Hand-over note after the visit to the prosthetics supplier

They sell components to orthopaedic workshops, which build them into forearm prostheses. They want a motor-driven hand, steered by the wearer's muscle signals: right hand, medium adult size, 600 a year.

**Use**
- Wearers need a full-hand grip, a three-finger pinch, a key grip and a pointing index finger.
- Most have a sound second hand, and are happy to preset things with it.
- A grip must hold without drawing current.
- Open to fist within 2 s at 7.4 V; 12 N at a straight fingertip; 15 N in the key grip.

**Limits**
- At most 235 mm from the end of the wrist plug to the middle fingertip.
- Palm at most 95 mm wide, thumb apart. Mass at most 700 g.

**Static loads**
- 32 N on a fingertip's gripping face, 44 N sideways on it, 40 N on the thumb.
- A bag of 152 N carried, and 500 N when the wearer leans on the hand.
- Fingers get knocked on doors and tables. They must give way and come back.

**Wrist**
- It plugs into the standard quick-disconnect coupling already laminated into their sockets: 35 mm plug, ten-tooth face, locking groove centred 7.3 mm above the plug's end for balls standing out to about 36 mm, four-pole coaxial connector on the axis.
- The wearer turns the hand in clicks, and a full turn releases it.
- Battery (6.0 to 8.4 V, 5 A at most), electrodes and switch stay in the socket.

**Surroundings and service**
- Worn all day among dust and crumbs, with the odd splash at a sink.
- Workshops want to exchange a damaged finger at the bench with hand tools.

**Our side**
We are a small precision-mechanics shop. Moulds have to stay simple, and a few fitters build each hand at the bench.

## Design

**Where five motors can go**

The pointing index rules out one motor pulling all fingers through a differential, so each finger gets its own drive, and so does the thumb. A 12 mm motor with gearhead and encoder is 41 mm long. The shortest proximal piece is 35 mm between its joints, so the motors can't live in the fingers. They go into the palm, at finger spacings of 20 to 23 mm.

In the palm, the obvious layout is motor and screw in line. Under the little finger that takes 45 mm of screw housing, 8 mm of coupling and 41 mm of motor, about 94 mm. The deck's underside there is only 93 mm above the plug's end, and the wrist plate's top is at 25.5 mm. The hand would grow by about 26 mm, past the 235 mm limit, before any lead has room. So I fold the drive: the motor lies beside the screw, 11.2 mm away, and two 28-tooth gears of module 0.4 join them.

**Finger: force, speed and holding**

A cross link from the knuckle base bends the middle joint as the knuckle turns. At the straight finger the middle joint turns 1.38 times as fast as the knuckle, so the long finger's pad moves as if on a 134 mm arm. The 12 N asks 12 × 0.134 = 1.6 N m at the knuckle.

At 1.15 A the motor gives 4.1 mN m. Through 16:1 at 75 % and a No. 6-32 screw at 37 %, that is about 145 N at the nut. The link from nut to finger leans by 16° when the finger is straight, its weakest place, so it pulls with 151 N. It passes the knuckle at 12.2 mm and gives about 1.85 N m. A screw below 50 % efficiency locks itself, so the grip holds with no current and no brake. Twice the lead would be faster but would no longer lock itself.

The nut travels 22.4 mm. At 17,500 rpm the screw moves it at 14.5 mm/s, so the finger closes in 1.5 s.

The 32 N static load pulls 32 × 134 / 12.2 = 350 N through the clevis link. A thrust ball bearing with a 640 N static rating takes it, so the gearhead doesn't. The brass link has a 1.7 mm hole in its 2.4 mm waist, which leaves 0.7 × 2 mm: 250 MPa at 350 N. It parts at about 600 N, before the bearing dents.

The drive pin lies in two curved slots of the proximal piece. A knock on its back folds a straight finger by up to 34° without pushing on the screw; a bent one has less. A torsion spring of 0.6 mm wire opens it again, with 21 N mm against 13 N mm of finger weight.

The sideways load settles the joints. At the extreme tip, 44 × 92 / 6 = 675 N falls on each knuckle bush. That would dent a ball bearing of this size, so I use PTFE-lined steel bushes. At the middle joint it is 44 × 49.5 / 7.9 = 276 N on a 3 × 2 mm polymer bush: 46 of its 80 MPa.

**Finger pieces**

The proximal pieces are investment-cast stainless 17-4 PH, because their back wall and wings are 3D shapes with thin sections. Three proximal lengths (35, 39.5 and 43.5 mm) and three distal lengths serve four fingers. The distal shells are moulded halves of PA6-GF30, clamped round a milled 7075 lug that carries the joint. The cross links are laser-cut spring steel with reamed eyes. The axles and the solid pins are hardened 420.

For exchange, a row of cross screws would need access between the fingers. Instead each knuckle base, cast in A356, has a dovetail root that slides in from the palm side. An M3 × 8 set screw wedges a 3 mm ball under it and lifts it tight. One 1.5 mm key and a pin press release a finger.

**Thumb**

A sixth motor could swing the thumb between pinch and key grip. The wearer's other hand can do that, so I save its mass and room. The thumb swings 68° by hand on a 4 mm shaft, and a sprung ball presses it onto either stop. A screw sets the pinch stop, so that the thumb meets index and middle finger.

The thumb is long enough for an in-line drive. With a 21:1 gearhead the screw pushes about 200 N at 11.5 mm from the pivot, 2.3 N m. A link turns the tip 1.5 times as fast as the thumb, which makes an 88 mm arm: 26 N, or about 20 N after friction in the fork. A push of 40 N puts 40 × 88 / 11.5 = 306 N on the screw. Gripping, that goes through a thrust ball bearing. That type carries one direction only, so a bronze bush takes pushes on the thumb's back. Its friction makes opening weaker than closing.

**Wrist**

The plug's cage, toothed ring and cage ring stand still in the coupling, and the hand turns inside them on two brass bearings. A 24-groove face ratchet over a wave washer gives 15° clicks. Twenty 2.9 mm balls are held out at 36.1 mm by a hardened cam ring. In the last click of the turn a pin moves the cam by 9°, and the balls can sink to 34.8 mm. Three pressed pins key the rings together. Reamed separately, the holes would not always line up, so I ream all three pieces in one stack and keep them as a set.

**Chassis, covers and leads**

A milled 7075 chassis joins knuckle block and wrist plate by a 4 mm spine. PC-ABS shells close the palm, and a chloroprene gaiter with a folded thumb boot covers the palm side. The board lies on the spine's back under the dorsal cover. Finger leads are ribbons. The thumb's is a twisted 1.5 mm bundle with a free loop between two clips, since it must follow both swing and bend. Five motors at 1.15 A would draw 5.75 A, so the controller shares out 5 A.

**Building it**

Each drive is built and laid under the deck, and its finger slid home and pinned. Palm shell, thumb with wrist plate, and plug follow. The board is plugged in while it stands off the spine, then covered. The gaiter's lips are tucked into the seam before the last two cover screws, which hide under the button.

**Check against the brief**

- Grips: met; every finger moves alone, and the thumb swings from the pinch to the key grip.
- Muscle signals and the battery's 5 A: not shown. The controller's program, which has to choose the grips and share out the current, isn't in the model yet.
- Closing in 2 s: met, 1.5 s at 7.4 V. An empty pack at 6.0 V brings it to about 1.9 s.
- 12 N at the fingertip: to be tested; the sum gives 1.85 N m against 1.6, but friction in the nut's guide bush can take about a tenth. Gears and return spring take a little more, so it may just miss; the last squeeze then needs the motor's 1.5 A limit, which gives 2.4 N m. 15 N key grip: met by calculation, about 20 N.
- Holding without current: met, as the screws' 37 % lies below 50 %.
- Length: met, 210 of 235 mm. Palm width: met, about 86 of 95 mm over the rubber.
- Mass: I aim at 616 g, but my estimate of the pieces is nearer 665 g. Both are under 700 g, but without the glove and the knock springs; to be weighed with them.
- 32 N and 44 N on a finger, 40 N on the thumb: to be tested. The sums above cover bearings, bushes and the clevis link, but not the plastic shells.
- 152 N bag: 38 N a finger, which even on straight fingers is 38 × 134 / 12.2 = 417 N, under the link's 600 N. To be tested, for the plastic shells and for a bag that hangs unevenly.
- 500 N: through the middle of the palm it is about 5 MPa in the spine. Leaning on one edge bends the spine; to be tested.
- Knocks: met on the back of a finger, as far as its slots reach; missed from the side and on the gripping face, where the joints don't give. A finger forced on past its slots loads the small guide bearing, which is a weak spot. Before release, each finger needs sprung give at the knuckle and in the pull of its clevis link, which yields above the static loads but before the link parts, and in the link's push, which yields before the guide bearing dents. It may cost some of the 25 mm of length to spare.
- Coupling: sizes met, with a 35 mm plug, ten teeth, balls centred at 7.3 mm and standing out to 36.1 mm, and four poles on the axis; the release to be tested in their sockets.
- Dust and crumbs: palm and thumb's root are covered against crumbs, but missed for fine dust, since the rubber ends 0.3 mm above the wrist plate; missed at the fingers, whose joints are open, and at the thumb's housing, which has open vents. Splashes: missed; the hand must be kept dry. Before release, a thin closed glove, reaching down over the wrist plate, has to keep out both. It shares the last 35 g with the knock springs, and a test must show what its stretch takes from the 12 N, from the thumb's hold on its stops and from the 8 N mm that the return spring has to spare, and how warm the thumb's motor gets behind covered vents. The model doesn't yet have either the glove or the fingers' sprung give.
- Finger exchange: to be tested, for the pin press's access between the fingers.
- The three wrist rings can only be replaced as a set.
- Simple moulds: the plastic halves have draft, but the thumb boot's folds are undercut; the moulder has to confirm that both come out.
- 600 a year with a few fitters: open until the building of a first hand has been timed.

design.py (build123d, millimetres) builds the pieces and their assembly, and ends with product, the parts list, where each made piece names the folder of its shop programs. Part 1 of 4:

FILE: design.py
"""Myoelectric prosthetic hand: medium, right, with quick-disconnect wrist.

It stands on its wrist plug; the back of the hand faces -y and the thumb lies toward -x.
"""
import math
from bisect import bisect
from collections import namedtuple
from functools import cache
from itertools import accumulate

from build123d import *
from build123d.topology.utils import BRepOffsetAPI_ThruSections


RUNNING, PRESS, BOND, SLIP, LEAD_IN, DRAFT = 0.05, 0.02, 0.02, 0.01, 0.3, 1  # BOND: the play of a seat for retaining compound
PIN_D, SMALL_PIN_D, CENTRE_D = 2, 1.5, 1.6
PIN_LENGTH = {"knuckle": 8, "link": 9, "bracket": 10, "drive": 12, "fixing": 6}  # hardened, and ground oversize for reamed holes

# ---------------------------------------------------------------- fingers
# A finger's frame has its origin on the knuckle axis: x along that axis, y toward the palm, z toward the tip.
Finger = namedtuple("Finger", "x y z fan twist bent proximal distal")
FINGERS = {
    "index": Finger(-28, -9, 116.5, -2, -1, 0, "short", "long"),
    "middle": Finger(-7, -15, 118, 0, 4, -2, "long", "long"),
    "ring": Finger(16, -11.5, 116, 4, 8, 0, "medium", "medium"),
    "little": Finger(36, -5.5, 110, 10, 12, 1, "short", "short"),
}
PROXIMAL_LENGTH = {"short": 35, "medium": 39.5, "long": 43.5}
PROXIMAL_WAIST = {"short": 0.2, "medium": 0.9, "long": 0.9}
DISTAL_SHORTER = {"long": 0, "medium": 4.5, "short": 11}
KNUCKLE_RANGE = (-2, 88)
LINK_ROOT, LINK_TIP = (-5.5, 5.5), (6.2, 4)  # the cross link's pins, from the knuckle and from the middle joint
DRIVE_PIN, NUT_PIN = (9, 12.8), (13.3, -2)
AXLE_D, AXLE_L, AXLE_HEAD_D, AXLE_HEAD_H, AXLE_SCREW_D, AXLE_SCREW_L = 3, 13.4, 5.2, 1.2, 2, 4
AXLE_CORE_D, AXLE_THREAD_L = 1.6, 5
MIDDLE_BUSH, MIDDLE_FLANGE = (3, 4.5, 2), (7.5, 0.5)
KNUCKLE_BUSH = (3, 4.5, 3)

BLOCK_TOP, BLOCK_FACE, ROOT_FACE = -4.5, 7, 6.5
HORN_W, HORN_TOP = 9, 12.8  # the back wall of the straight finger stands on the horn's flat top
HORN_ROWS = [(BLOCK_TOP, -11.2, BLOCK_FACE, 1), (-1, -10.8, 7, 1), (3, -10.2, 6.6, 1), (6, -9.8, 5.6, 1), (10, -9.1, 3, 0.97), (12, -8.5, 0.4, 0.87), (HORN_TOP, -7.9, -1.6, 0.74)]  # z, back, palm, share of the width
HORN_SLOT_W, HORN_SLOT_FLOOR = 1.8, [(-14, 2), (0, 2), (10, -2)]
DOVETAIL_W, DOVETAIL_H, DOVETAIL_ANGLE, DOVETAIL_END = 8.4, 5.2, 76, -3.5
LOCK_SCREW_D, LOCK_SCREW_L, LOCK_SCREW_Z = 3, 8, -5.9
LOCK_BALL_D, LOCK_BALL, LOCK_HOLE_D, LOCK_HOLE_TOP = 3, (-3, -8.2), 3.2, -4.2

PROXIMAL_BACK, PROXIMAL_WALL, PROXIMAL_W, EAR_R = -7.2, 1.5, (16.2, 15), 4
CHANNEL_W, MIDDLE_END_PLAY = (9.5, 10.3), 0.4  # the play lies between the bushes' flanges and the cheeks, which stay as cast
SLOT_W, SLOT_LINE = PIN_D + 0.3, [DRIVE_PIN, (7.6, 16.4), (5.9, 19.8)]
LUG_W = CHANNEL_W[1] - 2 * MIDDLE_FLANGE[1] - MIDDLE_END_PLAY
LUG_SLOT_W, LUG_HEAD = 5.6, [(0, 0, 4.9), (*LINK_TIP, 3), (2.5, 3.5, 4.6)]
LUG_SLOT_FLOOR = [(-7, 4.2), (2, 4.2), (6, 9.5)]
TANG_W, TANG_R, TANG_PEGS, PEG_D = 4.6, 2.1, [(2.8, 10.8), (1.9, 14.7)], 2.4
LINK_T, LINK_EYE_R, LINK_W, LINK_BOW, LINK_KNEE = 1.5, 2.2, 2.8, 0.6, (0.5, 6.5)  # the knee, from the tip's pin, passes the spring
CLEVIS_W, CLEVIS_HEAD_W, CLEVIS_LINK_T, CLEVIS_R, CLEVIS_WAIST, CLEVIS_FORK_L = 4, 7, 2, 1.8, 2.4, 6
BREAK_HOLE_D = 1.7  # the link is the overload fuse: it bears 350 N at the rated load and parts here at about 600 N, before the thrust bearing dents
# The return spring gives 21 N mm at the straight knuckle, against 13 of the finger's weight; in the fist its wire bears 1420 MPa with the coil's curvature, 58 % of its strength.
SPRING_WIRE, SPRING_R, SPRING_TURNS, SPRING_PITCH, SPRING_PRELOAD, SPRING_ARBOR = 0.6, 3.6, 7, 0.65, 110, (3.2, 6, 5)
SPRING_LEGS = [(77, 9.6), (-9, 7.2)]  # heading and length: to the back wall, to the link pin

# The distal shell is laid out on an axis that leans toward the palm: along, back, palm, half width.
DISTAL_LEAN, DISTAL_WALL, MID_LEAN = 18, 1.7, 8
DISTAL_ROOT_ROWS = [(-3, -6.6, 3.2, 7.2), (4, -7.7, 3.6, 7.4), (10, -8.9, 3.9, 7.4)]
DISTAL_TIP_ROWS = [(24, -10.9, 3, 6.9), (28, -11.3, 1.6, 6.7), (31.5, -10.4, 1.6, 6.2), (35.5, -8.4, 2.3, 6), (41, -6.8, 2.6, 5.8), (49.5, -5.4, 2.6, 5.5)]
DISTAL_DOME, DISTAL_MOUTH, DISTAL_HEEL = 5.5, (3, -0.5, 9), 2.5
DISTAL_ROOT_SCREW, DISTAL_TIP_SCREWS = (-1.5, 10.8), [(-5.6, 30), (-2.4, 44.5)]
DISTAL_SCREW_SEATS = [(4.9, 11), (4, 8), (1.8, 6)]  # seat from the seam, screw length
PAD_SEAT, PAD_START, PAD_L = 0.6, 29.2, 19
PAD_SEAT_OUTLINE = [(0, -0.2), (8, -3.5), (8, 30), (0, 30)]
PAD_ROWS = [(0, -5, 5, 2.3), (8, -5.1, 5.1, 2.6), (PAD_L, -4.6, 4.6, 2.6)]
SHELL_SCREW_D, SHELL_PILOT_D, SHELL_CLEAR_D, SHELL_HEAD_D, SHELL_BOSS_D = 1.7, 1.4, 1.9, 3.4, 4.2

# ---------------------------------------------------------------- finger drives, in the finger's frame
DECK_TOP, DECK_UNDER, STATION_W = -14.2, -17, 23
GEAR_MODULE, MOTOR_TEETH, SCREW_TEETH, GEAR_W, BACKLASH = 0.4, 28, 28, 3, 0.05
GEAR_GAP, GEAR_HUB_D, GEAR_HUB_L, GRUB_D = 0.5, 7, 4, 2
NUT_Y = NUT_PIN[0]
MOTOR_Y = NUT_Y - GEAR_MODULE * (MOTOR_TEETH + SCREW_TEETH) / 2
MOTOR_D, MOTOR_L, GEARHEAD_D, GEARHEAD_L, GEARHEAD_FLATS = 12, 41, 10, 12.5, 9
MOTOR_NOSE_D, MOTOR_NOSE_L, MOTOR_NOSE_PITCH = 6, 3, 0.5
MOTOR_SHAFT_D, MOTOR_SHAFT_L, MOTOR_FLAT = 2, 10, 0.75
HOUSING_L, HOUSING_MOTOR_R, HOUSING_NUT_R, HOUSING_DOWEL, MOTOR_ROOM = 45, 6, 5.7, (4.2, 8.9), 0.2
HOUSING_END = DECK_UNDER - HOUSING_L
SCREW_D, SCREW_PITCH, SCREW_TIP_Z, SCREW_SHOULDER_D, SCREW_RELIEF = 3.505, 0.794, -27.2, 7, (2.5, 1.2)  # No. 6-32 UNC: its lead angle of 4.8 degrees still locks itself
THRUST_BEARING = (4, 9, 4)  # F4-9M, a grooved thrust ball bearing: 640 N static
GUIDE_BEARING, GUIDE_FLANGE, BEARING_GAP = (4, 7, 2.5), (8.2, 0.6), 0.2  # MF74: it centres the screw, and takes the light push of opening
GUIDE_AT = THRUST_BEARING[2] + BEARING_GAP  # from the screw's shoulder
GUIDE_SEAT, JOURNAL_L = GUIDE_AT + GUIDE_BEARING[2] - GUIDE_FLANGE[1], GUIDE_AT + GUIDE_BEARING[2] + 0.3
NUT_D, NUT_L, NUT_HEAD, NUT_THREAD_L, NUT_SLOT_DEPTH, NUT_BORE_D = 6.5, 33, 2.6, 6, 6, 4.2
NUT_COLLAR, NUT_TRAVEL, NUT_STOP = (7.8, 1.5), 22.8, -1.5  # with the fixing pin at this height the collar meets the guide bush, and 4.7 mm of thread are still engaged
BUSH_D, BUSH_PITCH, BUSH_L, BUSH_HEAD_D, BUSH_HEAD_H, BUSH_FLATS, BUSH_RELIEF = 9, 0.75, 12, 10.8, 1.2, 9.6, 1.6

# ---------------------------------------------------------------- palm
# z, thumb side, little-finger side, back, palm, fullness of the back, fullness of the palm
PALM_ROWS = [
    (25.6, -22.6, 22.8, -22.8, 20.5, 2.0, 2.0),
    (30, -26.5, 26.3, -23.3, 19.5, 2.1, 2.3),
    (38, -31.5, 31, -24.2, 17.8, 2.4, 2.8),
    (50, -35, 35.5, -25.5, 16.5, 2.6, 3.4),
    (65, -36.8, 39.2, -26.4, 15.5, 2.7, 3.8),
    (80, -37.6, 42, -26.4, 15.2, 2.7, 4),
    (95, -38, 44.2, -25.4, 15.2, 2.7, 4),
    (110, -38.2, 45.6, -24, 15.2, 2.7, 4),
]
PALM_SEAM, BACK_SKEW, PALM_SKEW = -4, -0.16, 0.12
SHELL_WALL, GAITER_WALL, GAITER_GAP, SEAM_GAP = 1.6, 1.25, 0.05, 0.1
RIM_UNDER = [(-45, 106.5), (-28, 106.5), (-7, 107.4, 60), (16, 104.6, 60), (33, 100.2, 60), (52, 96.8)]  # x, z
GAITER_TOP = [(-45, 101.4), (-28, 102.2), (-7, 103.4, 60), (16, 101.2, 60), (30, 96.6, 30), (52, 93)]
GAITER_EARS, SHOULDER = (-1.5, 2), 2.2  # how far toward the palm the gaiter reaches up to the rim, on either side
PALM_SHELL_DROP, THUMB_GATE = 5, (-5.5, 55, 8)
WINDOW_EDGE, WINDOW_FOOT, WINDOW_R, GAITER_FOOT = -6.2, 34, 5, 25.8
PANEL_EDGE = [(40, -20), (62, -21), (78, -20), (88, -16), (98, -9), (110, -3)]  # z, x of the crease on the back
PANEL_RISE, KNUCKLE_RISE = 0.9, 1.4
RIB_W, RIB_H, RIB_PITCH = 4.9, 0.8, 5.8
RIB_LINE = [(0.02, 84), (0.2, 87), (0.5, 94), (0.7, 94), (0.96, 92)]  # way round the palm from the little-finger side, z
RIB_SPANS = [(0, 0.02, 0.99), (1, 0.02, 0.99), (2, 0.02, 0.99), (3, 0.02, 0.99), (4, 0.02, 0.5), (5, 0.02, 0.5), (4, 0.82, 0.99), (5, 0.88, 0.99)]

SPINE_X, SPINE_T, SPINE_BACK, WEB_Y, WEB_X, CHASSIS_R = 2, 4, -19.3, (8, 11.5), (-4.5, 8.5), 4.1
FOOT_X, FOOT_TOP, FOOT_STEP, BLOCK_X = (-8, 13), 32.5, (8.5, -15), (-34.4, 39)
BLOCK_STEPS, STEP_R = [(-19, -14), (22, -9.5)], 2.1  # x where the block under the rim steps back, and to which y
SWING_LUG_X, SWING_LUG_Z, SWING_LUG_Y, GUSSET = -23.5, (46.5, 50.5), 20.5, (-17, 63)
FOOT_SCREWS, FOOT_DOWEL = [(-4.5, -11), (-4.5, 9), (10, -2)], (9.5, 6)
FOOT_CABLE, FOOT_NOTCH_W, SPINE_WAIST = (12, 38.5), 10, (52.5, 0.9, 6)  # the way for the wrist lead's plug; z, depth and radius of the room for the ring finger's gear
COVER_SCREWS, BAND_SCREW, PALM_SCREWS, BOARD_SCREW, BOSS_D = (70.5, 87.5), 30, (60, 84), 41, 5  # heights
BUTTON_Z, BUTTON_SIZE, BUTTON_FLOOR, BUTTON_T, BUTTON_RING = 79, (16, 26), -26, 1.2, (9, 11)
BUTTON_PIP_D, BUTTON_SPAN_D = 3.4, 9  # the rubber flexes over a hole of this span
LIP_Z, LIP_T, LIP_SQUEEZE, LIP_BEAD = (60, 85), 1.2, 0.2, (1.1, 0.9)  # the gaiter's lips in the seam, and the bead behind the palm shell's wall
BOARD_T, SWITCH_H = 1, 2
BOARD_OUTLINE = [(-12, 36, 2), (14, 36, 2), (19, 52, 2), (19, 93, 2), (-24, 93, 2), (-24, 55, 2), (-19, 43, 2)]  # x, z
# Sockets on the board's palm side: x, z, turn
DRIVE_SOCKETS = {"index": (-15.3, 81.5, -90), "middle": (-15.3, 66.4, -90), "ring": (11.2, 81.5, 0), "little": (11.2, 60, 0), "thumb": (-15.3, 51.3, -90)}
WRIST_SOCKET, SENSOR_SOCKET, VIBRATOR_SOCKET = (-6.6, 40.2, 0), (-6, 46.4, 0), (10.5, 42, 0)

# ---------------------------------------------------------------- wrist: the plug fits the standard 35 mm quick-disconnect coupling
# Cage, toothed ring and cage ring stand still in the coupling, and the hand turns in them against a face ratchet.
# The lock cam holds the balls out; in the last click of a full turn the release pin turns it, and the balls can sink in.
PLATE_Z, PLATE_D = (18, 19.5, 21.7, 25.5), (39, 48, 45)
PLATE_NOTCHES, PLATE_NOTCH = (192, 214, 282, 304), (5, 0.9)  # in the upper rim: angles; the cutter and its depth
PLATE_POCKETS, PLATE_POCKET = (-80, -40, 0, 40, 80, 200, 228), (17, 7, 20.5)  # they lighten it: angles; radius, diameter and floor
SWING_EAR_R, STOP_EAR_R, PLATE_BORE, BODY_SCREW_D, FOOT_SCREW_D, FOOT_SCREW_HOLE = 6.4, 3.4, 13, 2.5, 3, (3.4, 6.9)
BODY_D, BODY_SHOULDER, BODY_FLANGE, BODY_ROOF, BODY_SCREW_R, BODY_SCREW_HOLE = 16, (19, 11.4), (36.5, 15), 16, 12.6, (2.9, 5.7)  # diameters and heights
CAGE_D, CAGE_Z, CAGE_BORE, CAGE_RING_D, CAGE_RING_Z = 35, (4, 5.7, 8.8), 32.4, 35.6, (10.6, 11.3)  # the cage's underside, floor and top
WRIST_BALLS, WRIST_BALL_D, WRIST_BALL_R, WRIST_BALL_Z, BALL_POCKET_D = 20, 2.9, 16.6, 7.3, 3
CAM_R, CAM_T, CAM_RELIEF, CAM_TRAVEL, CAM_TAB_R, CAM_PLAY = (13.5, WRIST_BALL_R - WRIST_BALL_D / 2), 3, (5, 0.65), 180 / WRIST_BALLS, 2, 0.05  # relief: cutter and depth
WRIST_PIN_R, KEY_ANGLES, KEY_Z, CAM_PIN_ANGLE, RELEASE_AT, RELEASE_PIN_Z = 11.3, (72, 180, 288), 1.3, -30, 180, 13.5
KEY_PILOT_D = 1.8  # toothed ring, cage and cage ring are stacked on a mandrel, their key holes are opened and reamed through all three, and they stay a set
CAM_SPRING, CAM_SPRING_X, CAM_SPRING_L = (0.35, 2.5, 9, 9.2), 10.5, 7.2  # wire, outside, coils, free length: 3 N shut, 5.5 N open
DETENT_RING_D, DETENT_RING_Z, RATCHET_BORE, CLICKS, CLICK_ANGLE = 39, (11.2, 11.9, 13.3, 15.5), 34, 24, 120  # skirt, web and the tops of the teeth
WAVE_WASHER = (27, 33, 0.3, 4, 1.8)  # bore, outside, strip, waves, free height: 37 to 75 N, so that the wrist clicks on at about 1.2 N m
WRIST_TEETH, TOOTH_GAP, TOOTH_H = 10, 4, 2.3
HUB_D, HUB_THREAD, HUB_PITCH, HUB_TOP, HUB_MOUTH, HUB_LIP = 18.5, 14, 1, 11, 9.6, 1.5
HUB_KEY_D, HUB_KEY_R, HUB_KEY_DEPTH = 1.6, 7.2, 1.6  # for a pin spanner
COAX_D, COAX_BORE, COAX_FLOAT, COAX_TAIL, COAX_TOP = 11, 7.6, 0.2, (11, 8), 21  # the slot in the body keys its tail and passes its plug

# ---------------------------------------------------------------- thumb
# The bracket's frame stands on the swing axis, y outward. The thumb's frame is on its base pivot: z along it, y outward.
SWING_AT, SWING_ANGLE, SWING_SHAFT_D, SWING_SHAFT_L = (-18, 15), 16, 4, 30
SWING_RANGE = (-13.5, 54.5)  # from the tripod grip, between index and middle finger, to the key grip
THUMB_PIVOT, THUMB_LEAN, THUMB_RANGE = (9.5, 41), 22.5, (-38, 22)
THUMB_JOINT, TIP_BEND, TIP_PIN, TIP_PIN_L = (15.2, 75.5), 47, (-8, 7.3), 6
BRACKET_W, BRACKET_GAP, BRACKET_Z, BRACKET_ROOT = 11, 6.6, (25.6, 46.4), 4.5
BRACKET_REACH, BRACKET_PRONG, THUMB_LINK_ROOT = 15.6, 4, (5.4, -1.3)
# The dimples lie beyond both stops, so that the ball presses the bracket onto them wherever the stop screw is set (-16 to -4 degrees).
DETENT_R, DETENT_ANGLE, DETENT_BOSS_R, DETENT_BALL_D, DETENT_LIP, DETENT_HOLE_TOP = 6.8, 184, 3.4, 4, (3.8, 0.35), 42.5  # the lip keeps the ball in
DIMPLE_BEYOND, DIMPLE_D, DIMPLE_PILOT, TRACK_R, TRACK_T = 4, 4.1, 1.2, 2.7, 3  # in a hardened, greased track
DETENT_SPRING = (0.8, 4, 12, 17.5)  # wire, outside, coils, free length: 35 N, which holds the thumb with 0.35 N m
MAGNET, STOP_PIN_D, STOP_PIN_L, STOP_PIN_Y, STOP_SCREW_D, STOP_SCREW = (3, 2), 3, 12, 6, 3, (5.4, 28.4, 6.4)  # the screw's y, z and tip
HEEL = (8, 2)  # it meets the stop pin in the key grip: how far from the swing axis, and its radius
DETENT_HOLE_D, PLUG_D, MAGNET_HOLE = DETENT_BALL_D + 0.2, DETENT_BALL_D + 0.5, [size + 0.1 for size in MAGNET]
THUMB_DRIVE_Y, TRUNNION_D, BARREL_D = 11.5, 3, 7
FRAME_W, FRAME_Y, FRAME_Z, FRAME_EAR_R, FRAME_SCREW_Z = 16, (5.3, 17.7), (12, 35), 4.2, 25
FRAME_WINDOW = FRAME_Z[0] + GUIDE_SEAT, 23.4
FRAME_GAP, WINDOW_W, HOUSING_SCREW_D = BRACKET_W + 0.3, 11.6, 2
FRAME_HORN, GUIDE_END = (14, -3.8, 2), 7  # the ears guide the nut's trunnions, so that the fork can't bend the screw
FRAME_HOLLOW, FRAME_TOE = (4.5, -10.6, -6), (12.2, -7.4, 0.5)  # the ears' lower edge passes the stop pin and its seat when the opposed thumb opens
THUMB_MOTOR_Z, THUMB_SCREW_Z, COLLAR_D, COLLAR_L, GRUB_Z = FRAME_WINDOW[1] + MOTOR_NOSE_L, (-8.5, 23), 8, 4, 21
THUMB_ROWS = [(20, 1.2, 21.6, 10.8), (33, 1.3, 23, 11.2), (44, 1.6, 24, 11.4), (53, 2.1, 22.6, 10.7), (60, 2.8, 20.6, 9.8), (70, 4, 19.4, 8.8), (81, 5.5, 20.4, 8.4)]  # along, inner, outer, half width
THUMB_WALL, THUMB_TOP, THUMB_EAR_R, THUMB_RIBS = 1.7, 68.5, 4.2, (21.5, 33.5)
THUMB_VENTS = [(37, 13, 20.6, 3.6), (42, 13.2, 21.2, 3.2), (46.6, 13.6, 21, 3), (50.8, 14.2, 20.2, 2.6), (54.4, 15.2, 19.2, 1.6)]  # z, from y, to y, width
THUMB_RAIL, THUMB_RAIL_W = [(34, 0.5), (52, 0.9, 30), (66, 3.2)], 4  # z, y of the rails beside the link
THUMB_LEAD_D, CLIP_SIZE, CLIP_Z, CLIP_AT, CLIP_TURN = 1.5, (4, 4, 2.7), 1.4, (7, 3), 20  # six twisted cores, and the clip that holds them on the frame's ear
CUFF_Z, CUFF_GROOVE, CUFF_SQUEEZE = 31.2, (3, 0.7), 0.1  # the groove for the boot's bead: width and depth
TONGUE_W, TONGUE_R = 7.6, 4
THUMB_LINK_T, THUMB_LINK_W, THUMB_LINK_LINE = 3, 3.4, [(3, 11), (3, 32), (1.6, 63)]
TIP_ROWS = [(0, -11, 3, 7.8), (8, -12.6, 2.8, 8.8), (15, -12.2, 2.2, 8.9), (22, -10.2, 2.4, 8), (29.5, -7.6, 2.6, 6.8)]
TIP_ROOM_ROWS = [(11, -9.2, 0.2, 6.9), (15, -8.2, -0.3, 7), (19, -6.8, -0.3, 6.4), (22.5, -5.4, -0.3, 5.6)]
TIP_NAIL, TIP_CAP_Z = [(5, 9), (1.4, 14, 6), (1.2, 31)], 24.2  # y, z of the flat on the back; the pad wraps the dome from this height on
TIP_RECESS = (4.2, -0.5, 9.6)  # floor, and the corner y, z of the recess round the link's pin
TIP_DOME, TIP_SCREW, TIP_SCREW_SEAT, TIP_PAD_AT, TIP_PAD_LEAN = 7.5, (-4, 18), (5.4, 11), (-11.3, 11.3), 20
# Boot sections in the bracket's frame: inner edge y, z; outer edge y, z; half width.
BOOT_ROWS = [(-8, 74, -7, 30, 13), (1.5, 73.5, 2.5, 19, 17), (8.5, 68.5, 15.5, 17, 17.5), (12, 66, 27.5, 23, 16.2), (15, 66.4, 35.5, 37.5, 15), (18.6, 68.4, 41, 51, 13.8), (21.8, 71.6, 44.9, 62.1, 12.8)]
BOOT_WALL, BOOT_LAP, FOLD_W, THUMB_OPENING = 1, 2.5, 1.5, (-7, 66)
# Each fold is the wall itself, tucked in: its row at the crotch and on the flanks, the angle from the crotch where it starts, and its share of the depth on the flanks.
FOLDS = [(1.55, 1.55, 115, 0.5), (2.05, 2.05, 95, 0.5), (1.5, 2.5, 0, 1), (2.15, 3.4, 0, 1), (3.4, 4.3, 0, 1), (4.7, 5.1, 0, 0.5)]
FOLD_DEPTH = [(0, 3.6), (50, 3.4), (100, 2.6), (150, 1.3), (190, 1), (260, 1.6), (310, 3), (360, 3.6)]  # round the boot; the crotch has 47 mm of rubber, and the open thumb asks 41
CUFF = (5.72, 12, 4.2, 0.6)  # row, start, width, height


# ================================================================ outlines and sculpted bodies
def sin(a):
    return math.sin(math.radians(a))


def cos(a):
    return math.cos(math.radians(a))


def tan(a):
    return math.tan(math.radians(a))


def turned(point, angle, about=(0, 0)):
    """A point of a plane, turned anticlockwise."""
    u, v = point[0] - about[0], point[1] - about[1]
    return about[0] + u * cos(angle) - v * sin(angle), about[1] + u * sin(angle) + v * cos(angle)


def between(rows, x):
    """The row at x, on curves that pass through the given rows and never overshoot them."""
    k = min(max(bisect([r[0] for r in rows], x) - 1, 0), len(rows) - 2)
    rate = lambda i, j: (rows[i + 1][j] - rows[i][j]) / (rows[i + 1][0] - rows[i][0])

    def slope(i, j):
        p, q = rate(max(i - 1, 0), j), rate(min(i, len(rows) - 2), j)
        return 2 * p * q / (p + q) if p * q > 0 else 0

    h = rows[k + 1][0] - rows[k][0]
    t = min(max((x - rows[k][0]) / h, 0), 1)
    return [(1 + 2 * t) * (1 - t) ** 2 * rows[k][j] + t * (1 - t) ** 2 * h * slope(k, j) + t * t * (3 - 2 * t) * rows[k + 1][j] + t * t * (t - 1) * h * slope(k + 1, j) for j in range(1, len(rows[0]))]


def ease(x, start, end):
    t = min(max((x - start) / (end - start), 0), 1)
    return t * t * (3 - 2 * t)


def steps(start, end, count):
    return [start + (end - start) * k / (count - 1) for k in range(count)]


def outline(*corners):
    """A face through corners (u, v) or (u, v, fillet radius)."""
    points, ends, edges = [Vector(*c[:2]) for c in corners], [], []
    for k, (p, corner) in enumerate(zip(points, corners)):
        a, b = (points[k - 1] - p).normalized(), (points[(k + 1) % len(points)] - p).normalized()
        r, half = corner[2] if len(corner) > 2 else 0, a.get_angle(b) / 2
        ends.append((p + a * (r / tan(half)), p + (a + b).normalized() * (r / sin(half) - r), p + b * (r / tan(half))) if r else (p, None, p))
    for (start, middle, end), following in zip(ends, ends[1:] + ends[:1]):
        if middle is not None:
            edges.append(Edge.make_three_point_arc(start, middle, end))
        if (following[0] - end).length > 1e-6:
            edges.append(Edge.make_line(end, following[0]))
    face = Face(Wire(edges))
    return face if face.normal_at().Z > 0 else -face


def wrapped(*circles):
    """A face wrapped anticlockwise round circles (u, v, radius), as a belt is; a negative radius lies outside it."""
    lines, edges = [], []
    for (u, v, r), (p, q, s) in zip(circles, circles[1:] + circles[:1]):
        way = math.degrees(math.atan2(q - v, p - u) - math.asin((s - r) / math.hypot(p - u, q - v)))
        lines.append((Vector(u + r * sin(way), v - r * cos(way)), Vector(p + s * sin(way), q - s * cos(way)), way))
    for (u, v, r), before, after in zip(circles, lines[-1:] + lines, lines):
        if r:
            way = before[2] + math.copysign((math.copysign(1, r) * (after[2] - before[2])) % 360 / 2, r)
            edges.append(Edge.make_three_point_arc(before[1], (u + r * sin(way), v - r * cos(way)), after[0]))
        edges.append(Edge.make_line(after[0], after[1]))
    return Face(Wire(edges))


def strip(points, width, radius):
    """A band of even width along a bent line."""
    def side(way):
        out = []
        for k, p in enumerate(points):
            a, b = (Vector(*v) - Vector(*u) for u, v in ((points[max(k - 1, 0)], points[max(k, 1)]), (points[min(k, len(points) - 2)], points[min(k + 1, len(points) - 1)])))
            mean = (a.normalized() + b.normalized()).normalized()
            q = Vector(*p) + Vector(-mean.Y, mean.X) * (way * width / 2 / mean.dot(a.normalized()))
            out.append((q.X, q.Y, radius if 0 < k < len(points) - 1 else 0))
        return out
    return outline(*side(-1), *side(1)[::-1])


def above(line, drop=0.0):
    """All that lies over a line across the hand, as a face."""
    return outline(*[(p[0], p[1] - drop, *p[2:]) for p in line], (line[-1][0], 135), (line[0][0], 135))


def gear_face(teeth):
    """An involute spur gear with a tooth on +x."""
    pitch_r = GEAR_MODULE * teeth / 2
    base, root, tip = pitch_r * cos(20), pitch_r - 1.25 * GEAR_MODULE, pitch_r + GEAR_MODULE
    roll = lambda r: math.degrees(math.tan(a := math.acos(min(base / r, 1))) - a)
    half = lambda r: 90 / teeth - math.degrees(BACKLASH / 2 / pitch_r) + roll(pitch_r) - roll(r)
    at, edges = (lambda r, a: (r * cos(a), r * sin(a))), []
    for a in steps(0, 360, teeth + 1)[:-1]:
        for way in (-1, 1):
            edges.append(Edge.make_line(at(root, a + way * half(base)), at(base, a + way * half(base))))
            edges.append(Edge.make_three_point_arc(*(at(r, a + way * half(r)) for r in (base, (pitch_r + tip) / 2 - 0.1, tip))))
        edges.append(Edge.make_three_point_arc(at(tip, a - half(tip)), at(tip, a), at(tip, a + half(tip))))
        edges.append(Edge.make_three_point_arc(at(root, a + half(base)), at(root, a + 180 / teeth), at(root, a + 360 / teeth - half(base))))
    return Face(Wire(edges))


def spun(profile):
    """A profile of (radius, z) corners, as a face for a revolve about z."""
    return Plane.XZ * outline(*profile)


def across(face, start, end, side=1, taper=0.0):
    """A side view (y, z) drawn out along x; with side -1 toward -x."""
    plane = Plane.YZ.offset(side * start)
    if taper:
        return Solid.extrude_taper(plane * face if side > 0 else -(plane * face), (side * (end - start), 0, 0), taper)
    return Solid.extrude(plane * face, (side * (end - start), 0, 0))


def peg(at, d, start, end, side=1, taper=0.0):
    """A round along x through (y, z); it has the diameter d at start and narrows by the taper."""
    plane = Plane((side * start, *at), z_dir=(side * math.copysign(1, end - start), 0, 0), x_dir=(0, 0, -1))
    length = abs(end - start)
    return Solid.make_cone(d / 2, d / 2 - length * tan(taper), length, plane) if taper else Solid.make_cylinder(d / 2, length, plane)


def upright(at, d, start, end):
    """A round along z through (x, y)."""
    return Solid.make_cylinder(d / 2, abs(end - start), Plane((*at, min(start, end))))


def post(x, z, d, start, end, taper=0.0):
    """A round along y through (x, z), with the diameter d at start."""
    plane = Plane((x, start, z), z_dir=(0, math.copysign(1, end - start), 0), x_dir=(0, 0, 1))
    length = abs(end - start)
    return Solid.make_cone(d / 2, d / 2 - length * tan(taper), length, plane) if taper else Solid.make_cylinder(d / 2, length, plane)


def lead_in(place, d, lead=LEAD_IN):
    """The 90 degree chamfer of a bore; the place lies on its mouth, with z pointing out of it."""
    return place * Solid.make_cone(d / 2 - lead, d / 2 + 2 * lead, 3 * lead, Plane.XY.offset(-2 * lead))


def side_lead_ins(at, d, half):
    """At both ends of a bore along x."""
    return [lead_in(Pos(side * half, *at) * Rot(0, side * 90, 0), d) for side in SIDES]


def smooth(points, closed=False):
    return Edge.make_spline(points, periodic=closed, parameters=list(range(len(points) + closed)))


def lofted(rings, closed=True):
    """A solid through rings of points; open rings are shut by a straight line."""
    skin = BRepOffsetAPI_ThruSections(True)
    skin.CheckCompatibility(False)  # the rings are in step already; matching them anew twists a bent loft
    skin.SetMaxDegree(4)
    for r in rings:
        skin.AddWire(Wire([smooth(r, True)] if closed else [smooth(r), Edge.make_line(r[-1], r[0])]).wrapped)
    return Compound.cast(skin.Shape()).solid()


def along(points, fractions):
    """Points at the given fractions of a finely divided line."""
    run = [0, *accumulate((b - a).length for a, b in zip(points, points[1:]))]
    spots = [(min(bisect(run, f * run[-1]), len(run) - 1) - 1, f * run[-1]) for f in fractions]
    return [points[i] + (points[i + 1] - points[i]) * ((s - run[i]) / (run[i + 1] - run[i])) for i, s in spots]


def full(angle, n):
    """A point of a superellipse: n = 2 is a circle, 4 nearly a square."""
    r = (abs(cos(angle)) ** n + abs(sin(angle)) ** n) ** (-1 / n)
    return r * cos(angle), r * sin(angle)


def arch(z, y0, y1, high, n, side):
    """Half a section at z, from y0 to y1 on the plane x = 0, with draft on both flanks."""
    fine = []
    for angle in steps(0, 180, 121):
        u, v = full(angle, n)
        fine.append(Vector(side * high * v, (y0 + y1) / 2 + u * ((y1 - y0) / 2 - tan(2 * DRAFT) * high * v), z))
    return along(fine, steps(0, 1, 15))


def half_body(rows, side, n=2.5, dome=0, heel=0, count=16):
    """One half of a limb through rows (z, y0, y1, half width); dome and heel round off its two ends."""
    z0, z1, rings = rows[0][0], rows[-1][0], []
    cap = [(1 - cos(a), sin(a)) for a in (10, 24, 38, 52, 66, 79)]
    stations = [(z0 + heel * d, f) for d, f in cap if heel] + [(z, 1) for z in steps(z0 + heel, z1 - dome, count)] + [(z1 - dome * d, f) for d, f in cap[::-1] if dome]
    for z, f in stations:
        y0, y1, half = between(rows, z)
        rings.append(arch(z, (y0 + y1) / 2 - (y1 - y0) / 2 * f, (y0 + y1) / 2 + (y1 - y0) / 2 * f, half * f, n, side))
    return lofted(rings, closed=False)


def ridge(spots, width, height, n=3):
    """A rounded rib over spots (point, outward normal) of a surface; its ends run out round."""
    rings, last = [], len(spots) - 1
    for k, (p, out) in enumerate(spots):
        way = (spots[min(k + 1, last)][0] - spots[max(k - 1, 0)][0]).normalized()
        across = out.cross(way).normalized()
        out, f = way.cross(across), 0.45 if k in (0, last) else 1
        rings.append([p + across * (u * width / 2 * f) + out * ((v * (height + 0.4) * f) - 0.4) for u, v in (full(a, n) for a in steps(-90, 240, 12))])
    return lofted(rings)


@cache
def palm_line(z, grow, side):
    """The back (side -1) or the palm (side 1) at height z, from the little-finger side to the thumb side, grown outward."""
    def plain(z):
        x0, x1, back, palm, n_back, n_palm = between(PALM_ROWS, z)
        deep, n, skew = (palm, n_palm, PALM_SKEW) if side > 0 else (back, n_back, BACK_SKEW)
        skew *= ease(z, 25, 90)
        lean = tan(1.5 * DRAFT) * max(deep - PALM_SEAM, 0)
        return [Vector((x0 + x1) / 2 + u * ((x1 - x0) / 2 - lean * v * (1 - v)), PALM_SEAM + v * (deep - PALM_SEAM) * (1 + skew * u), z) for u, v in (full(a, n) for a in steps(0, 180, 91))]

    low, high = max(z - 1, PALM_ROWS[0][0]), min(max(z, PALM_ROWS[0][0]) + 1, PALM_ROWS[-1][0])
    here, below, above, line = plain(z), plain(low), plain(high), []
    for k, p in enumerate(here):
        way = here[k + 1] - here[k - 1] if 0 < k < 90 else Vector(0, side if k == 0 else -side)
        out = Vector(way.Y, -way.X).normalized() * side
        line.append(p + out * (grow * math.hypot(1, (above[k] - below[k]).dot(out) / (high - low))))
    return line


def relief(p):
    """The raised middle panel of the back, and the ridges that run up to the four knuckles."""
    panel = ease(p.X - between(PANEL_EDGE, p.Z)[0], -1.5, 1.5) * ease(p.X, 30, 8) * ease(p.Z, 48, 78) * PANEL_RISE
    crests = [(knuckle(name) * Pos(0, HORN_ROWS[0][1], BLOCK_TOP)).position.X for name in FINGERS]
    ridges = sum(math.exp(-(((p.X - x) / 3.6) ** 2)) for x in crests) * ease(p.Z, 88, 108) * KNUCKLE_RISE
    return p - Vector(0, (panel + ridges) * ease(p.Y, -9, -14))


def shoulder(p):
    """The gaiter rounds in toward the fingers."""
    return p - Vector(0, SHOULDER * ease(p.Z - between(GAITER_TOP, p.X)[0], -7, 5) * ease(p.Y, 2, 12))


def round_crease(line):
    """Points of a line across the back that crowd round the panel's crease, so that a loft keeps it crisp."""
    fine, x = steps(0, 1, 1001), between(PANEL_EDGE, line[0].Z)[0]
    at = min(zip(along(line, fine), fine), key=lambda pair: abs(pair[0].X - x))[1]
    return along(line, [between([(0, 0), (0.6, at - 0.03), (0.72, at + 0.03), (1, 1)], t)[0] for t in steps(0, 1, 67)])


@cache
def shell_body(grow, side, sculpted=False):
    """The back or the palm half of the hand as a solid."""
    heights = steps(PALM_ROWS[0][0] + 0.1 * grow, PALM_ROWS[-1][0] - 0.1 * grow, 30 if sculpted else 18)
    lines = [palm_line(z, grow, side) for z in heights]
    return lofted([[relief(p) for p in round_crease(line)] if sculpted else [shoulder(p) for p in along(line, steps(0, 1, 25))] for line in lines], closed=False)


@cache
def palm_body(grow):
    """The whole hand as a solid, without fingers and thumb."""
    rings = []
    for z in steps(PALM_ROWS[0][0] - 0.6 / (1 + grow), PALM_ROWS[-1][0] - grow, 26):
        palm, back = (along(palm_line(z, grow, side), steps(0, 1, 37)) for side in (1, -1))
        ring = [shoulder(p) for p in palm] + back[-2:0:-1]
        rings.append(ring[54:] + ring[:54])
    return lofted(rings)


def palm_spot(way, z):
    """A point on the gaiter's palm side, and the normal there."""
    at = lambda w, h: shoulder(along(palm_line(h, GAITER_WALL, 1), [w])[0])
    return at(way, z), (at(way + 0.005, z) - at(way - 0.005, z)).cross(at(way, z + 0.5) - at(way, z - 0.5)).normalized()


def boot_spot(row, angle, grow=0.0):
    """A point on the boot round the thumb's root: row counts along it, angle runs round it from the crotch."""
    y0, z0, y1, z1, half = between([(k, *r) for k, r in enumerate(BOOT_ROWS)], row)
    span = Vector(0, y0 - y1, z0 - z1)
    u, v = full(angle, 2.4)
    return Vector(v * (half + grow), (y0 + y1) / 2, (z0 + z1) / 2) + span.normalized() * (u * (span.length / 2 + grow))


def boot_normal(row, angle):
    out = (boot_spot(row, angle + 1) - boot_spot(row, angle - 1)).cross(boot_spot(row + 0.02, angle) - boot_spot(row - 0.02, angle)).normalized()
    return out if out.dot(boot_spot(row, angle, 1) - boot_spot(row, angle)) > 0 else -out


@cache
def boot_body(grow):
    rows = steps(-0.05 * grow, len(BOOT_ROWS) - 1, 19)
    slant = lambda row, a: max(boot_normal(row, a).dot(boot_spot(row, a, 1) - boot_spot(row, a)) / 0.95, 0.4)  # keeps the wall even where the boot flares
    rings = [[boot_spot(row, a, grow / min(slant(row, a), 1)) for a in steps(0, 345, 24)] for row in rows]
    rings[-1] = [p - Vector(0, sin(THUMB_LEAN), cos(THUMB_LEAN)) * (0.2 * grow) for p in rings[-1]]
    return swing() * lofted(rings)


def boot_cuff():
    row, start, width, height = CUFF
    return swing() * ridge([(boot_spot(row, a), boot_normal(row, a)) for a in steps(start, 360 - start, 41)], width, height)


def boot_fold(crotch, flank, start, share, grow=0.0):
    """The hollow of a fold, or grown by the wall the roll that it makes inside; it runs out on the thumb's knuckle."""
    rings, angles = [], steps(start, 360 - start, 25) if start else steps(-171, 171, 58)
    row_at = lambda a: crotch + (flank - crotch) * ease(abs(a), 0, 80)
    for k, a in enumerate(angles):
        p, out = boot_spot(row_at(a), a), boot_normal(row_at(a), a)
        way = (boot_spot(row_at(a + 1), a + 1) - boot_spot(row_at(a - 1), a - 1)).normalized()
        side = out.cross(way).normalized()
        deep = between(FOLD_DEPTH, a % 360)[0] * (1 + (share - 1) * ease(abs(a), 15, 60)) * (0.3 + 0.7 * ease(min(k, len(angles) - 1 - k), 0, 4))
        rings.append([p + side * (cos(t) * (FOLD_W / 2 + grow)) + out * (sin(t) * (deep + 0.3 + grow) + 0.3) for t in steps(90, 420, 12)])
    return swing() * lofted(rings)


def palm_rib(number, start, end):
    return ridge([palm_spot(way, between(RIB_LINE, way)[0] - number * RIB_PITCH) for way in steps(start, end, max(round((end - start) * 44), 9))], RIB_W, RIB_H, 3.6)


def back_at(x, z):
    """y of the plain back at a place."""
    return min(palm_line(z, 0, -1), key=lambda p: abs(p.X - x)).Y


def palm_at(x, z):
    return min(palm_line(z, 0, 1), key=lambda p: abs(p.X - x)).Y


# ================================================================ frames and linkages
@cache
def knuckle(name):
    f = FINGERS[name]
    return Pos(f.x, f.y, f.z) * Rot(0, f.fan, 0) * Rot(0, 0, f.twist)


def heading(a, b):
    return math.degrees(math.atan2(b[1] - a[1], b[0] - a[0]))


def link_ends(size):
    return LINK_ROOT, (LINK_TIP[0], LINK_TIP[1] + PROXIMAL_LENGTH[size])


CLEVIS_L = math.dist(DRIVE_PIN, NUT_PIN)
Pose = namedtuple("Pose", "proximal distal link clevis nut")

@cache
def pose(name):
    """Where the links of a finger lie: the crossed four-bar and the slider, worked out from the knuckle's angle."""
    f = FINGERS[name]
    length, (root, tip) = PROXIMAL_LENGTH[f.proximal], link_ends(f.proximal)
    joint, pull = turned((0, length), -f.bent), turned(DRIVE_PIN, -f.bent)
    arm, span = math.hypot(*LINK_TIP), math.dist(joint, root)
    way = heading(joint, root) + math.degrees(math.acos((arm**2 + span**2 - math.dist(root, tip) ** 2) / (2 * arm * span)))
    pin = (joint[0] + arm * cos(way), joint[1] + arm * sin(way))
    nut = (NUT_Y, pull[1] - math.sqrt(CLEVIS_L**2 - (NUT_Y - pull[0]) ** 2))
    at = lambda point, angle=0: knuckle(name) * Pos(0, *point) * Rot(angle, 0, 0)
    return Pose(at((0, 0), -f.bent), at(joint, way - heading((0, 0), LINK_TIP)), at(root, heading(root, pin) - heading(root, tip)), at(nut, heading(nut, pull) - 90), at(nut))


def station(name, x, z):
    """A point of a finger's frame in the front view (x, z) of the hand."""
    f = FINGERS[name]
    return turned((f.x + x, f.z + z), -f.fan, (f.x, f.z))


def swing():
    return Pos(*SWING_AT, 0) * Rot(0, 0, SWING_ANGLE)


def on_plate(point, angle=0):
    """A point of the bracket, swung by an angle, in the plan of the hand."""
    x, y = turned(point, SWING_ANGLE + angle)
    return SWING_AT[0] + x, SWING_AT[1] + y


def on_bracket(point):
    """A point (y, z) of the thumb's frame in the bracket's."""
    y, z = turned(point, -THUMB_LEAN)
    return THUMB_PIVOT[0] + y, THUMB_PIVOT[1] + z


def thumb():
    return swing() * Pos(0, *THUMB_PIVOT) * Rot(-THUMB_LEAN, 0, 0)


def thumb_tip():
    return thumb() * Pos(0, *THUMB_JOINT) * Rot(TIP_BEND, 0, 0)


DETENT_AT, STOP_AT = turned((0, DETENT_R), DETENT_ANGLE), (STOP_SCREW[2] + STOP_PIN_D / 2, STOP_PIN_Y)
STOP_PIN, STOP_R = on_plate(STOP_AT, SWING_RANGE[0]), math.hypot(*STOP_AT)
HEEL_ANGLE = math.degrees(math.acos((HEEL[0] ** 2 + STOP_R**2 - (HEEL[1] + STOP_PIN_D / 2) ** 2) / (2 * HEEL[0] * STOP_R)))  # from the pin that it touches
HEEL_AT = turned((HEEL[0], 0), heading((0, 0), STOP_AT) + SWING_RANGE[0] - SWING_RANGE[1] - HEEL_ANGLE)
DIMPLE_ANGLES = SWING_RANGE[0] - DIMPLE_BEYOND, SWING_RANGE[1] + DIMPLE_BEYOND
FORK_ANGLE = -sum(THUMB_RANGE) / 2  # the fork stands square to the thumb in the middle of its travel
TRUNNION = (THUMB_DRIVE_Y, -THUMB_DRIVE_Y * tan(FORK_ANGLE))
THUMB_LINK_TIP = tuple(a + b for a, b in zip(THUMB_JOINT, turned(TIP_PIN, TIP_BEND)))
BODY_SCREWS = [turned((BODY_SCREW_R, 0), a) for a in (60, 180, 300)]
SIDEWAYS, FLIP = Plane.YZ.location, Rot(180, 0, 0)  # the first lays a flat or round piece with its z along x
SIDES = (-1, 1)  # thumb side, little-finger side


# ================================================================ fingers
def dovetail(play, reach):
    """The finger root: round at its back end, open toward the palm."""
    wide, z = DOVETAIL_W / 2 - play, BLOCK_TOP - DOVETAIL_H
    neck = wide - DOVETAIL_H / tan(DOVETAIL_ANGLE)
    with BuildPart() as root:
        revolve(spun([(0, z + play), (wide - play / tan(DOVETAIL_ANGLE), z + play), (neck, BLOCK_TOP), (0, BLOCK_TOP)]), Axis.Z, 180)
        extrude(root.faces().sort_by(Axis.Y)[0], DOVETAIL_END - reach, dir=(0, 1, 0))
    return Pos(0, DOVETAIL_END) * Rot(0, 0, 180) * root.part


def horn_body():
    rings = []
    for z in [*steps(BLOCK_TOP, HORN_TOP - 4, 7), *steps(HORN_TOP - 2.6, HORN_TOP, 4)]:
        back, palm, share = between(HORN_ROWS, z)
        rings.append([Vector(v * share * HORN_W / 2, (back + palm) / 2 + u * (palm - back) / 2, z) for u, v in (full(a, 3.5) for a in steps(0, 345, 24))])
    return lofted(rings)


def make_knuckle_base():
    with BuildPart() as base:
        add(horn_body())
        add(dovetail(RUNNING, ROOT_FACE))
        add(across(outline(*HORN_SLOT_FLOOR, (10, 14), (-14, 14)), -HORN_SLOT_W / 2, HORN_SLOT_W / 2), mode=Mode.SUBTRACT)
        add([peg((0, 0), KNUCKLE_BUSH[1], -HORN_W, HORN_W), peg(LINK_ROOT, PIN_D, -HORN_W, HORN_W), *side_lead_ins((0, 0), KNUCKLE_BUSH[1], HORN_W / 2)], mode=Mode.SUBTRACT)
        add(post(0, LOCK_SCREW_Z, LOCK_SCREW_D, BLOCK_FACE + 1, LOCK_BALL[0]), mode=Mode.SUBTRACT)
        add(upright((0, LOCK_BALL[0]), LOCK_HOLE_D, BLOCK_TOP - DOVETAIL_H, LOCK_HOLE_TOP), mode=Mode.SUBTRACT)
    return base.part


def proximal_rows(size):
    """z, half the outer width, half the channel's."""
    length, (root, tip), (narrow, wide) = PROXIMAL_LENGTH[size], PROXIMAL_W, CHANNEL_W
    return [(-5, root / 2, narrow / 2), (5, root / 2, narrow / 2), (13, root / 2 - 0.3, narrow / 2), (length - 16, tip / 2 - PROXIMAL_WAIST[size], narrow / 2),
            (length - 9, tip / 2 - 0.1, wide / 2), (length + 5, tip / 2, wide / 2)]


def proximal_outer(size):
    """A round back, a waist, and wings that lean in; the side view cuts the ears and the notch for the knuckle."""
    rows, length, r, back, rings = proximal_rows(size), PROXIMAL_LENGTH[size], EAR_R, PROXIMAL_BACK - 1, []
    for z in steps(rows[0][0], rows[-1][0], 16):
        half = between(rows, z)[0]
        crown = [Vector(u * half, 1 + v * (PROXIMAL_BACK - 1), z) for u, v in (full(a, 3.2) for a in steps(0, 180, 13))]
        wing = [Vector(half - (half - 6) * (y - 1) ** 2 / 150, y, z) for y in (13.5, 11, 8.5, 6, 3.5)]
        rings.append(wing + crown + [Vector(-p.X, p.Y, z) for p in wing[::-1]])
    side_view = outline((-r + 0.2, -r, r - 0.3), (r, -r, r - 0.1), (r, 9.6, 2.6), (12.2, 10.1, 3), (11.4, 20, 12), (r + 0.2, length - 5, 7), (r + 0.2, length + r, r),
                        (-r - 0.2, length + r, r), (-r - 0.2, length - 4.5, 1), (back, length - 4.5),
                        turned((back, HORN_TOP), KNUCKLE_RANGE[0]), (*turned((-r - 0.6, HORN_TOP), KNUCKLE_RANGE[0]), 0.8))
    with BuildPart() as outer:
        add(lofted(rings, closed=False))
        add(across(side_view, -10, 10), mode=Mode.INTERSECT)
        with BuildSketch(Plane.YZ) as slot:
            with BuildLine():
                arc = ThreePointArc(*SLOT_LINE)
            SlotArc(arc, SLOT_W)
        extrude(slot.sketch, 10, both=True, mode=Mode.SUBTRACT)
        add([peg((0, z), AXLE_HEAD_D + 0.4, AXLE_L / 2, 10, side) for z in (0, length) for side in (1, -1)], mode=Mode.SUBTRACT)
    return outer.part


def proximal_channel(size):
    rows, floor = proximal_rows(size), PROXIMAL_BACK + PROXIMAL_WALL
    sections = [Plane.XY.offset(z) * outline((-half, floor, 2.2), (half, floor, 2.2), (half, 16), (-half, 16)) for z, _, half in rows]
    return Solid.make_loft([sections[k].outer_wire() for k in (0, 3, 4, 5)], ruled=True)


def make_proximal(size):
    with BuildPart() as proximal:
        add(proximal_outer(size))
        add(proximal_channel(size), mode=Mode.SUBTRACT)
        for z in (0, PROXIMAL_LENGTH[size]):
            add([peg((0, z), AXLE_D, -10, 10), side_lead_ins((0, z), AXLE_D, AXLE_L / 2)[1]], mode=Mode.SUBTRACT)
    return proximal.part


def cross_link_plan(size):
    root, tip = link_ends(size)
    end = (tip[0] - root[0], tip[1] - root[1])
    with BuildSketch() as plan:
        add(strip([(0, 0), (0.6 * end[0] - LINK_BOW, 0.6 * end[1]), (end[0] - LINK_KNEE[0], end[1] - LINK_KNEE[1]), end], LINK_W, 8))
        with Locations((0, 0), end):
            Circle(LINK_EYE_R)
    return plan.sketch, [(0, 0), end]


def make_cross_link(size):
    plan, eyes = cross_link_plan(size)
    with BuildPart() as link:
        extrude(plan, LINK_T)
        add([upright(eye, PIN_D + RUNNING, 0, LINK_T) for eye in eyes], mode=Mode.SUBTRACT)
    return link.part


LUG_TANG = [(0.5, 4.5, 3), *((*at, TANG_R) for at in (*TANG_PEGS, DISTAL_ROOT_SCREW))]
LUG_HOLES = [((0, 0), MIDDLE_BUSH[1]), (LINK_TIP, PIN_D), (DISTAL_ROOT_SCREW, SHELL_CLEAR_D), *((at, PEG_D + 0.1) for at in TANG_PEGS)]


def make_distal_lug():
    with BuildPart() as lug:
        add(across(wrapped(*LUG_HEAD), -LUG_W / 2, LUG_W / 2))
        add(across(wrapped(*LUG_TANG), -TANG_W / 2, TANG_W / 2))
        add(across(outline(*LUG_SLOT_FLOOR, (14, 9.5), (14, -7), (-7, -7)), -LUG_SLOT_W / 2, LUG_SLOT_W / 2), mode=Mode.SUBTRACT)
        add([*(peg(at, d, -LUG_W, LUG_W) for at, d in LUG_HOLES), *side_lead_ins(*LUG_HOLES[0], LUG_W / 2)], mode=Mode.SUBTRACT)
    return lug.part


def tip_shift(size):
    """How far the tip of a shorter finger lies back: across and along the distal axis."""
    return DISTAL_SHORTER[size] * sin(MID_LEAN), -DISTAL_SHORTER[size] * cos(MID_LEAN)


def distal_rows(size):
    m, s = tip_shift(size)
    return DISTAL_ROOT_ROWS + [(z + s, y0 + m, y1 + m, half) for z, y0, y1, half in DISTAL_TIP_ROWS]


def distal_screws(size):
    m, s = tip_shift(size)
    return [DISTAL_ROOT_SCREW] + [turned((y + m, z + s), -DISTAL_LEAN) for y, z in DISTAL_TIP_SCREWS]


def pad_place(size):
    m, s = tip_shift(size)
    return Rot(-DISTAL_LEAN, 0, 0) * Pos(0, PAD_SEAT + m, PAD_START + s)


def pad_seat(side):
    """The flat for a pad, which lies on y = 0 from z = 0 on."""
    return across(outline(*PAD_SEAT_OUTLINE), 0, 12, side, -DRAFT)


def screw_wells(screws, side):
    """Wells for the heads in the thumb-side half of a finger, and over the tips in the other."""
    return [peg(at, SHELL_HEAD_D - 0.4 * (side > 0), seat if side < 0 else length - seat + 0.3, 12, side, -DRAFT) for at, (seat, length) in screws]


def screw_holes(screws, side):
    return [peg(at, SHELL_PILOT_D if side > 0 else SHELL_CLEAR_D, 0, seat if side < 0 else length - seat + 0.3, side) for at, (seat, length) in screws]


def distal_outer(size, side):
    with BuildPart() as outer:
        add(Rot(-DISTAL_LEAN, 0, 0) * half_body(distal_rows(size), side, dome=DISTAL_DOME, count=22))
        add(peg(DISTAL_MOUTH[:2], 2 * DISTAL_MOUTH[2], 0, 12, side, -DRAFT), mode=Mode.SUBTRACT)
        add(across(outline((-12, DISTAL_HEEL), (-12, -8), (4, -8), (4, DISTAL_HEEL)), 0, 12, side, -DRAFT), mode=Mode.SUBTRACT)
        add(pad_place(size) * pad_seat(side), mode=Mode.SUBTRACT)
        add(screw_wells(zip(distal_screws(size), DISTAL_SCREW_SEATS), side), mode=Mode.SUBTRACT)
    return outer.part


def distal_room(size, side):
    """The hollow of a half shell, less its bosses and the pegs that locate the lug"""
    (m, s), rows, screws = tip_shift(size), distal_rows(size), distal_screws(size)
    rows = [(z, y0 + DISTAL_WALL, y1 - DISTAL_WALL if z < PAD_START + s - 3 else PAD_SEAT + m - 1.3, half - DISTAL_WALL) for z, y0, y1, half in rows[:-1]]
    with BuildPart() as room:
        add(Rot(-DISTAL_LEAN, 0, 0) * half_body(rows, side, dome=3))
        add([peg(screws[0], SHELL_BOSS_D + 0.4, TANG_W / 2, 9, side, -DRAFT), peg(screws[1], SHELL_BOSS_D, 0, 9, side, -DRAFT)], mode=Mode.SUBTRACT)
        for rib in (wrapped(*((*at, PEG_D / 2 + 0.3) for at in TANG_PEGS)), wrapped((*screws[0], 1.1), (*TANG_PEGS[0], 1.1))):
            add(across(rib, TANG_W / 2, 9, side, -DRAFT), mode=Mode.SUBTRACT)
        add([peg(at, PEG_D, 0.2, TANG_W / 2, side) for at in TANG_PEGS], mode=Mode.SUBTRACT)
        add(screw_holes(zip(screws, DISTAL_SCREW_SEATS), side))
    return room.part


def make_distal_shell(size, side):
    with BuildPart() as shell:
        add(distal_outer(size, side))
        add(distal_room(size, side), mode=Mode.SUBTRACT)
    return shell.part


def make_tip_pad():
    with BuildPart() as pad:
        add(Rot(0, 0, 90) * half_body(PAD_ROWS, 1, n=2.8, dome=4.5, heel=3.5, count=8))
    return pad.part


AXLE_R, PRESSED_D = (AXLE_D - SLIP) / 2, PIN_D + PRESS
AXLE_PROFILE = [(AXLE_R - 0.2, -AXLE_L / 2), (AXLE_R, 0.3 - AXLE_L / 2), (AXLE_R, AXLE_L / 2 - 0.3), (AXLE_R - 0.2, AXLE_L / 2)]


def turned_piece(outside, inside=()):
    """A turned shape from its outer profile and its bore, both listed from low z to high."""
    with BuildPart() as piece:
        revolve(spun([*outside, *(inside[::-1] or [(0, outside[-1][1]), (0, outside[0][1])])]), Axis.Z)
    return piece.part


def ring_profile(d, z0, z1, lead=LEAD_IN):
    """An outside with both edges chamfered; a bore takes a negative lead."""
    return [(d / 2 - lead, z0), (d / 2, z0 + abs(lead)), (d / 2, z1 - abs(lead)), (d / 2 - lead, z1)]


def centre_hole(z, way):
    """For the tailstock; it points along way * z."""
    return Solid.make_cone(CENTRE_D / 2, 0, CENTRE_D / 2 / tan(30), Plane((0, 0, z), z_dir=(0, 0, way)))


def make_axle():
    with BuildPart() as axle:
        add(turned_piece(AXLE_PROFILE))
        add([upright((0, 0), AXLE_CORE_D, -AXLE_L, AXLE_L), *(upright((0, 0), AXLE_SCREW_D, way * AXLE_L, way * (AXLE_L / 2 - AXLE_THREAD_L)) for way in (1, -1))], mode=Mode.SUBTRACT)
    return axle.part


def make_pressed_pin(length):
    with BuildPart() as pin:
        Cylinder(PRESSED_D / 2, length, align=(Align.CENTER, Align.CENTER, Align.MIN))
        chamfer(pin.edges().filter_by(GeomType.CIRCLE), PIN_D / 10)
    return pin.part


SPRING_ANGLE = 360 * SPRING_TURNS + SPRING_LEGS[0][0] - SPRING_LEGS[1][0]
SPRING_L = SPRING_PITCH * SPRING_ANGLE / 360


def spring_leg(k):
    """Where a leg leaves the coil and where it ends."""
    (way, length), x = SPRING_LEGS[k], (0.5 - k) * SPRING_L
    root = Vector(x, -SPRING_R * sin(way), SPRING_R * cos(way))
    return root, root + Vector(0, cos(way), sin(way)) * (length if k else -length)


def make_return_spring():
    with BuildPart() as spring:
        add(peg((0, 0), 2 * SPRING_R + SPRING_WIRE + 0.04, -(SPRING_L + SPRING_WIRE) / 2 - 0.02, (SPRING_L + SPRING_WIRE) / 2 + 0.02))
        add(peg((0, 0), 2 * SPRING_R - SPRING_WIRE - 0.04, -SPRING_L, SPRING_L), mode=Mode.SUBTRACT)
        for root, end in map(spring_leg, (0, 1)):
            add(Solid.make_cylinder(SPRING_WIRE / 2, (end - root).length, Plane(root, z_dir=end - root)))
    return spring.part


def chain_link(z0, z1):
    """The side view of a chain link: two eyes and a waist."""
    middle, hollow = (z0 + z1) / 2, 2.1
    out = CLEVIS_WAIST / 2 + hollow
    if z1 - z0 < 8:
        return wrapped((0, z0, CLEVIS_R), (out + 0.1, middle, -hollow), (0, z1, CLEVIS_R), (-out - 0.1, middle, -hollow))
    return wrapped((0, z0, CLEVIS_R), (out, z0 + 3, -hollow), (out, z1 - 3, -hollow), (0, z1, CLEVIS_R), (-out, z1 - 3, -hollow), (-out, z0 + 3, -hollow))


CLEVIS_PIN_Z, CLEVIS_PIN_L, FORK_SLOT = CLEVIS_L - CLEVIS_FORK_L, 4, (CLEVIS_LINK_T + 0.15, CLEVIS_R + 0.4)


def make_clevis_link():
    with BuildPart() as link:
        add(across(chain_link(0, CLEVIS_PIN_Z), -CLEVIS_LINK_T / 2, CLEVIS_LINK_T / 2))
        add([peg((0, 0), PIN_D + RUNNING, -3, 3), peg((0, CLEVIS_PIN_Z / 2), BREAK_HOLE_D, -3, 3), peg((0, CLEVIS_PIN_Z), SMALL_PIN_D, -3, 3)], mode=Mode.SUBTRACT)
    return link.part


def make_clevis_fork():
    with BuildPart() as fork:
        add(across(chain_link(CLEVIS_PIN_Z, CLEVIS_L), -CLEVIS_W / 2, CLEVIS_W / 2))
        add(peg((0, CLEVIS_L), 2 * CLEVIS_R, -CLEVIS_HEAD_W / 2, CLEVIS_HEAD_W / 2))
        with Locations((0, 0, CLEVIS_PIN_Z)):
            Box(FORK_SLOT[0], 8, 2 * FORK_SLOT[1], mode=Mode.SUBTRACT)
        add([peg((0, CLEVIS_L), PIN_D, -5, 5), peg((0, CLEVIS_PIN_Z), SMALL_PIN_D, -3, 3)], mode=Mode.SUBTRACT)
    return fork.part


# ================================================================ finger drives
HOUSING_SECTION = [(0, MOTOR_Y, HOUSING_MOTOR_R), (0, NUT_Y, HOUSING_NUT_R)]
MOTOR_Z = HOUSING_END + MOTOR_NOSE_L
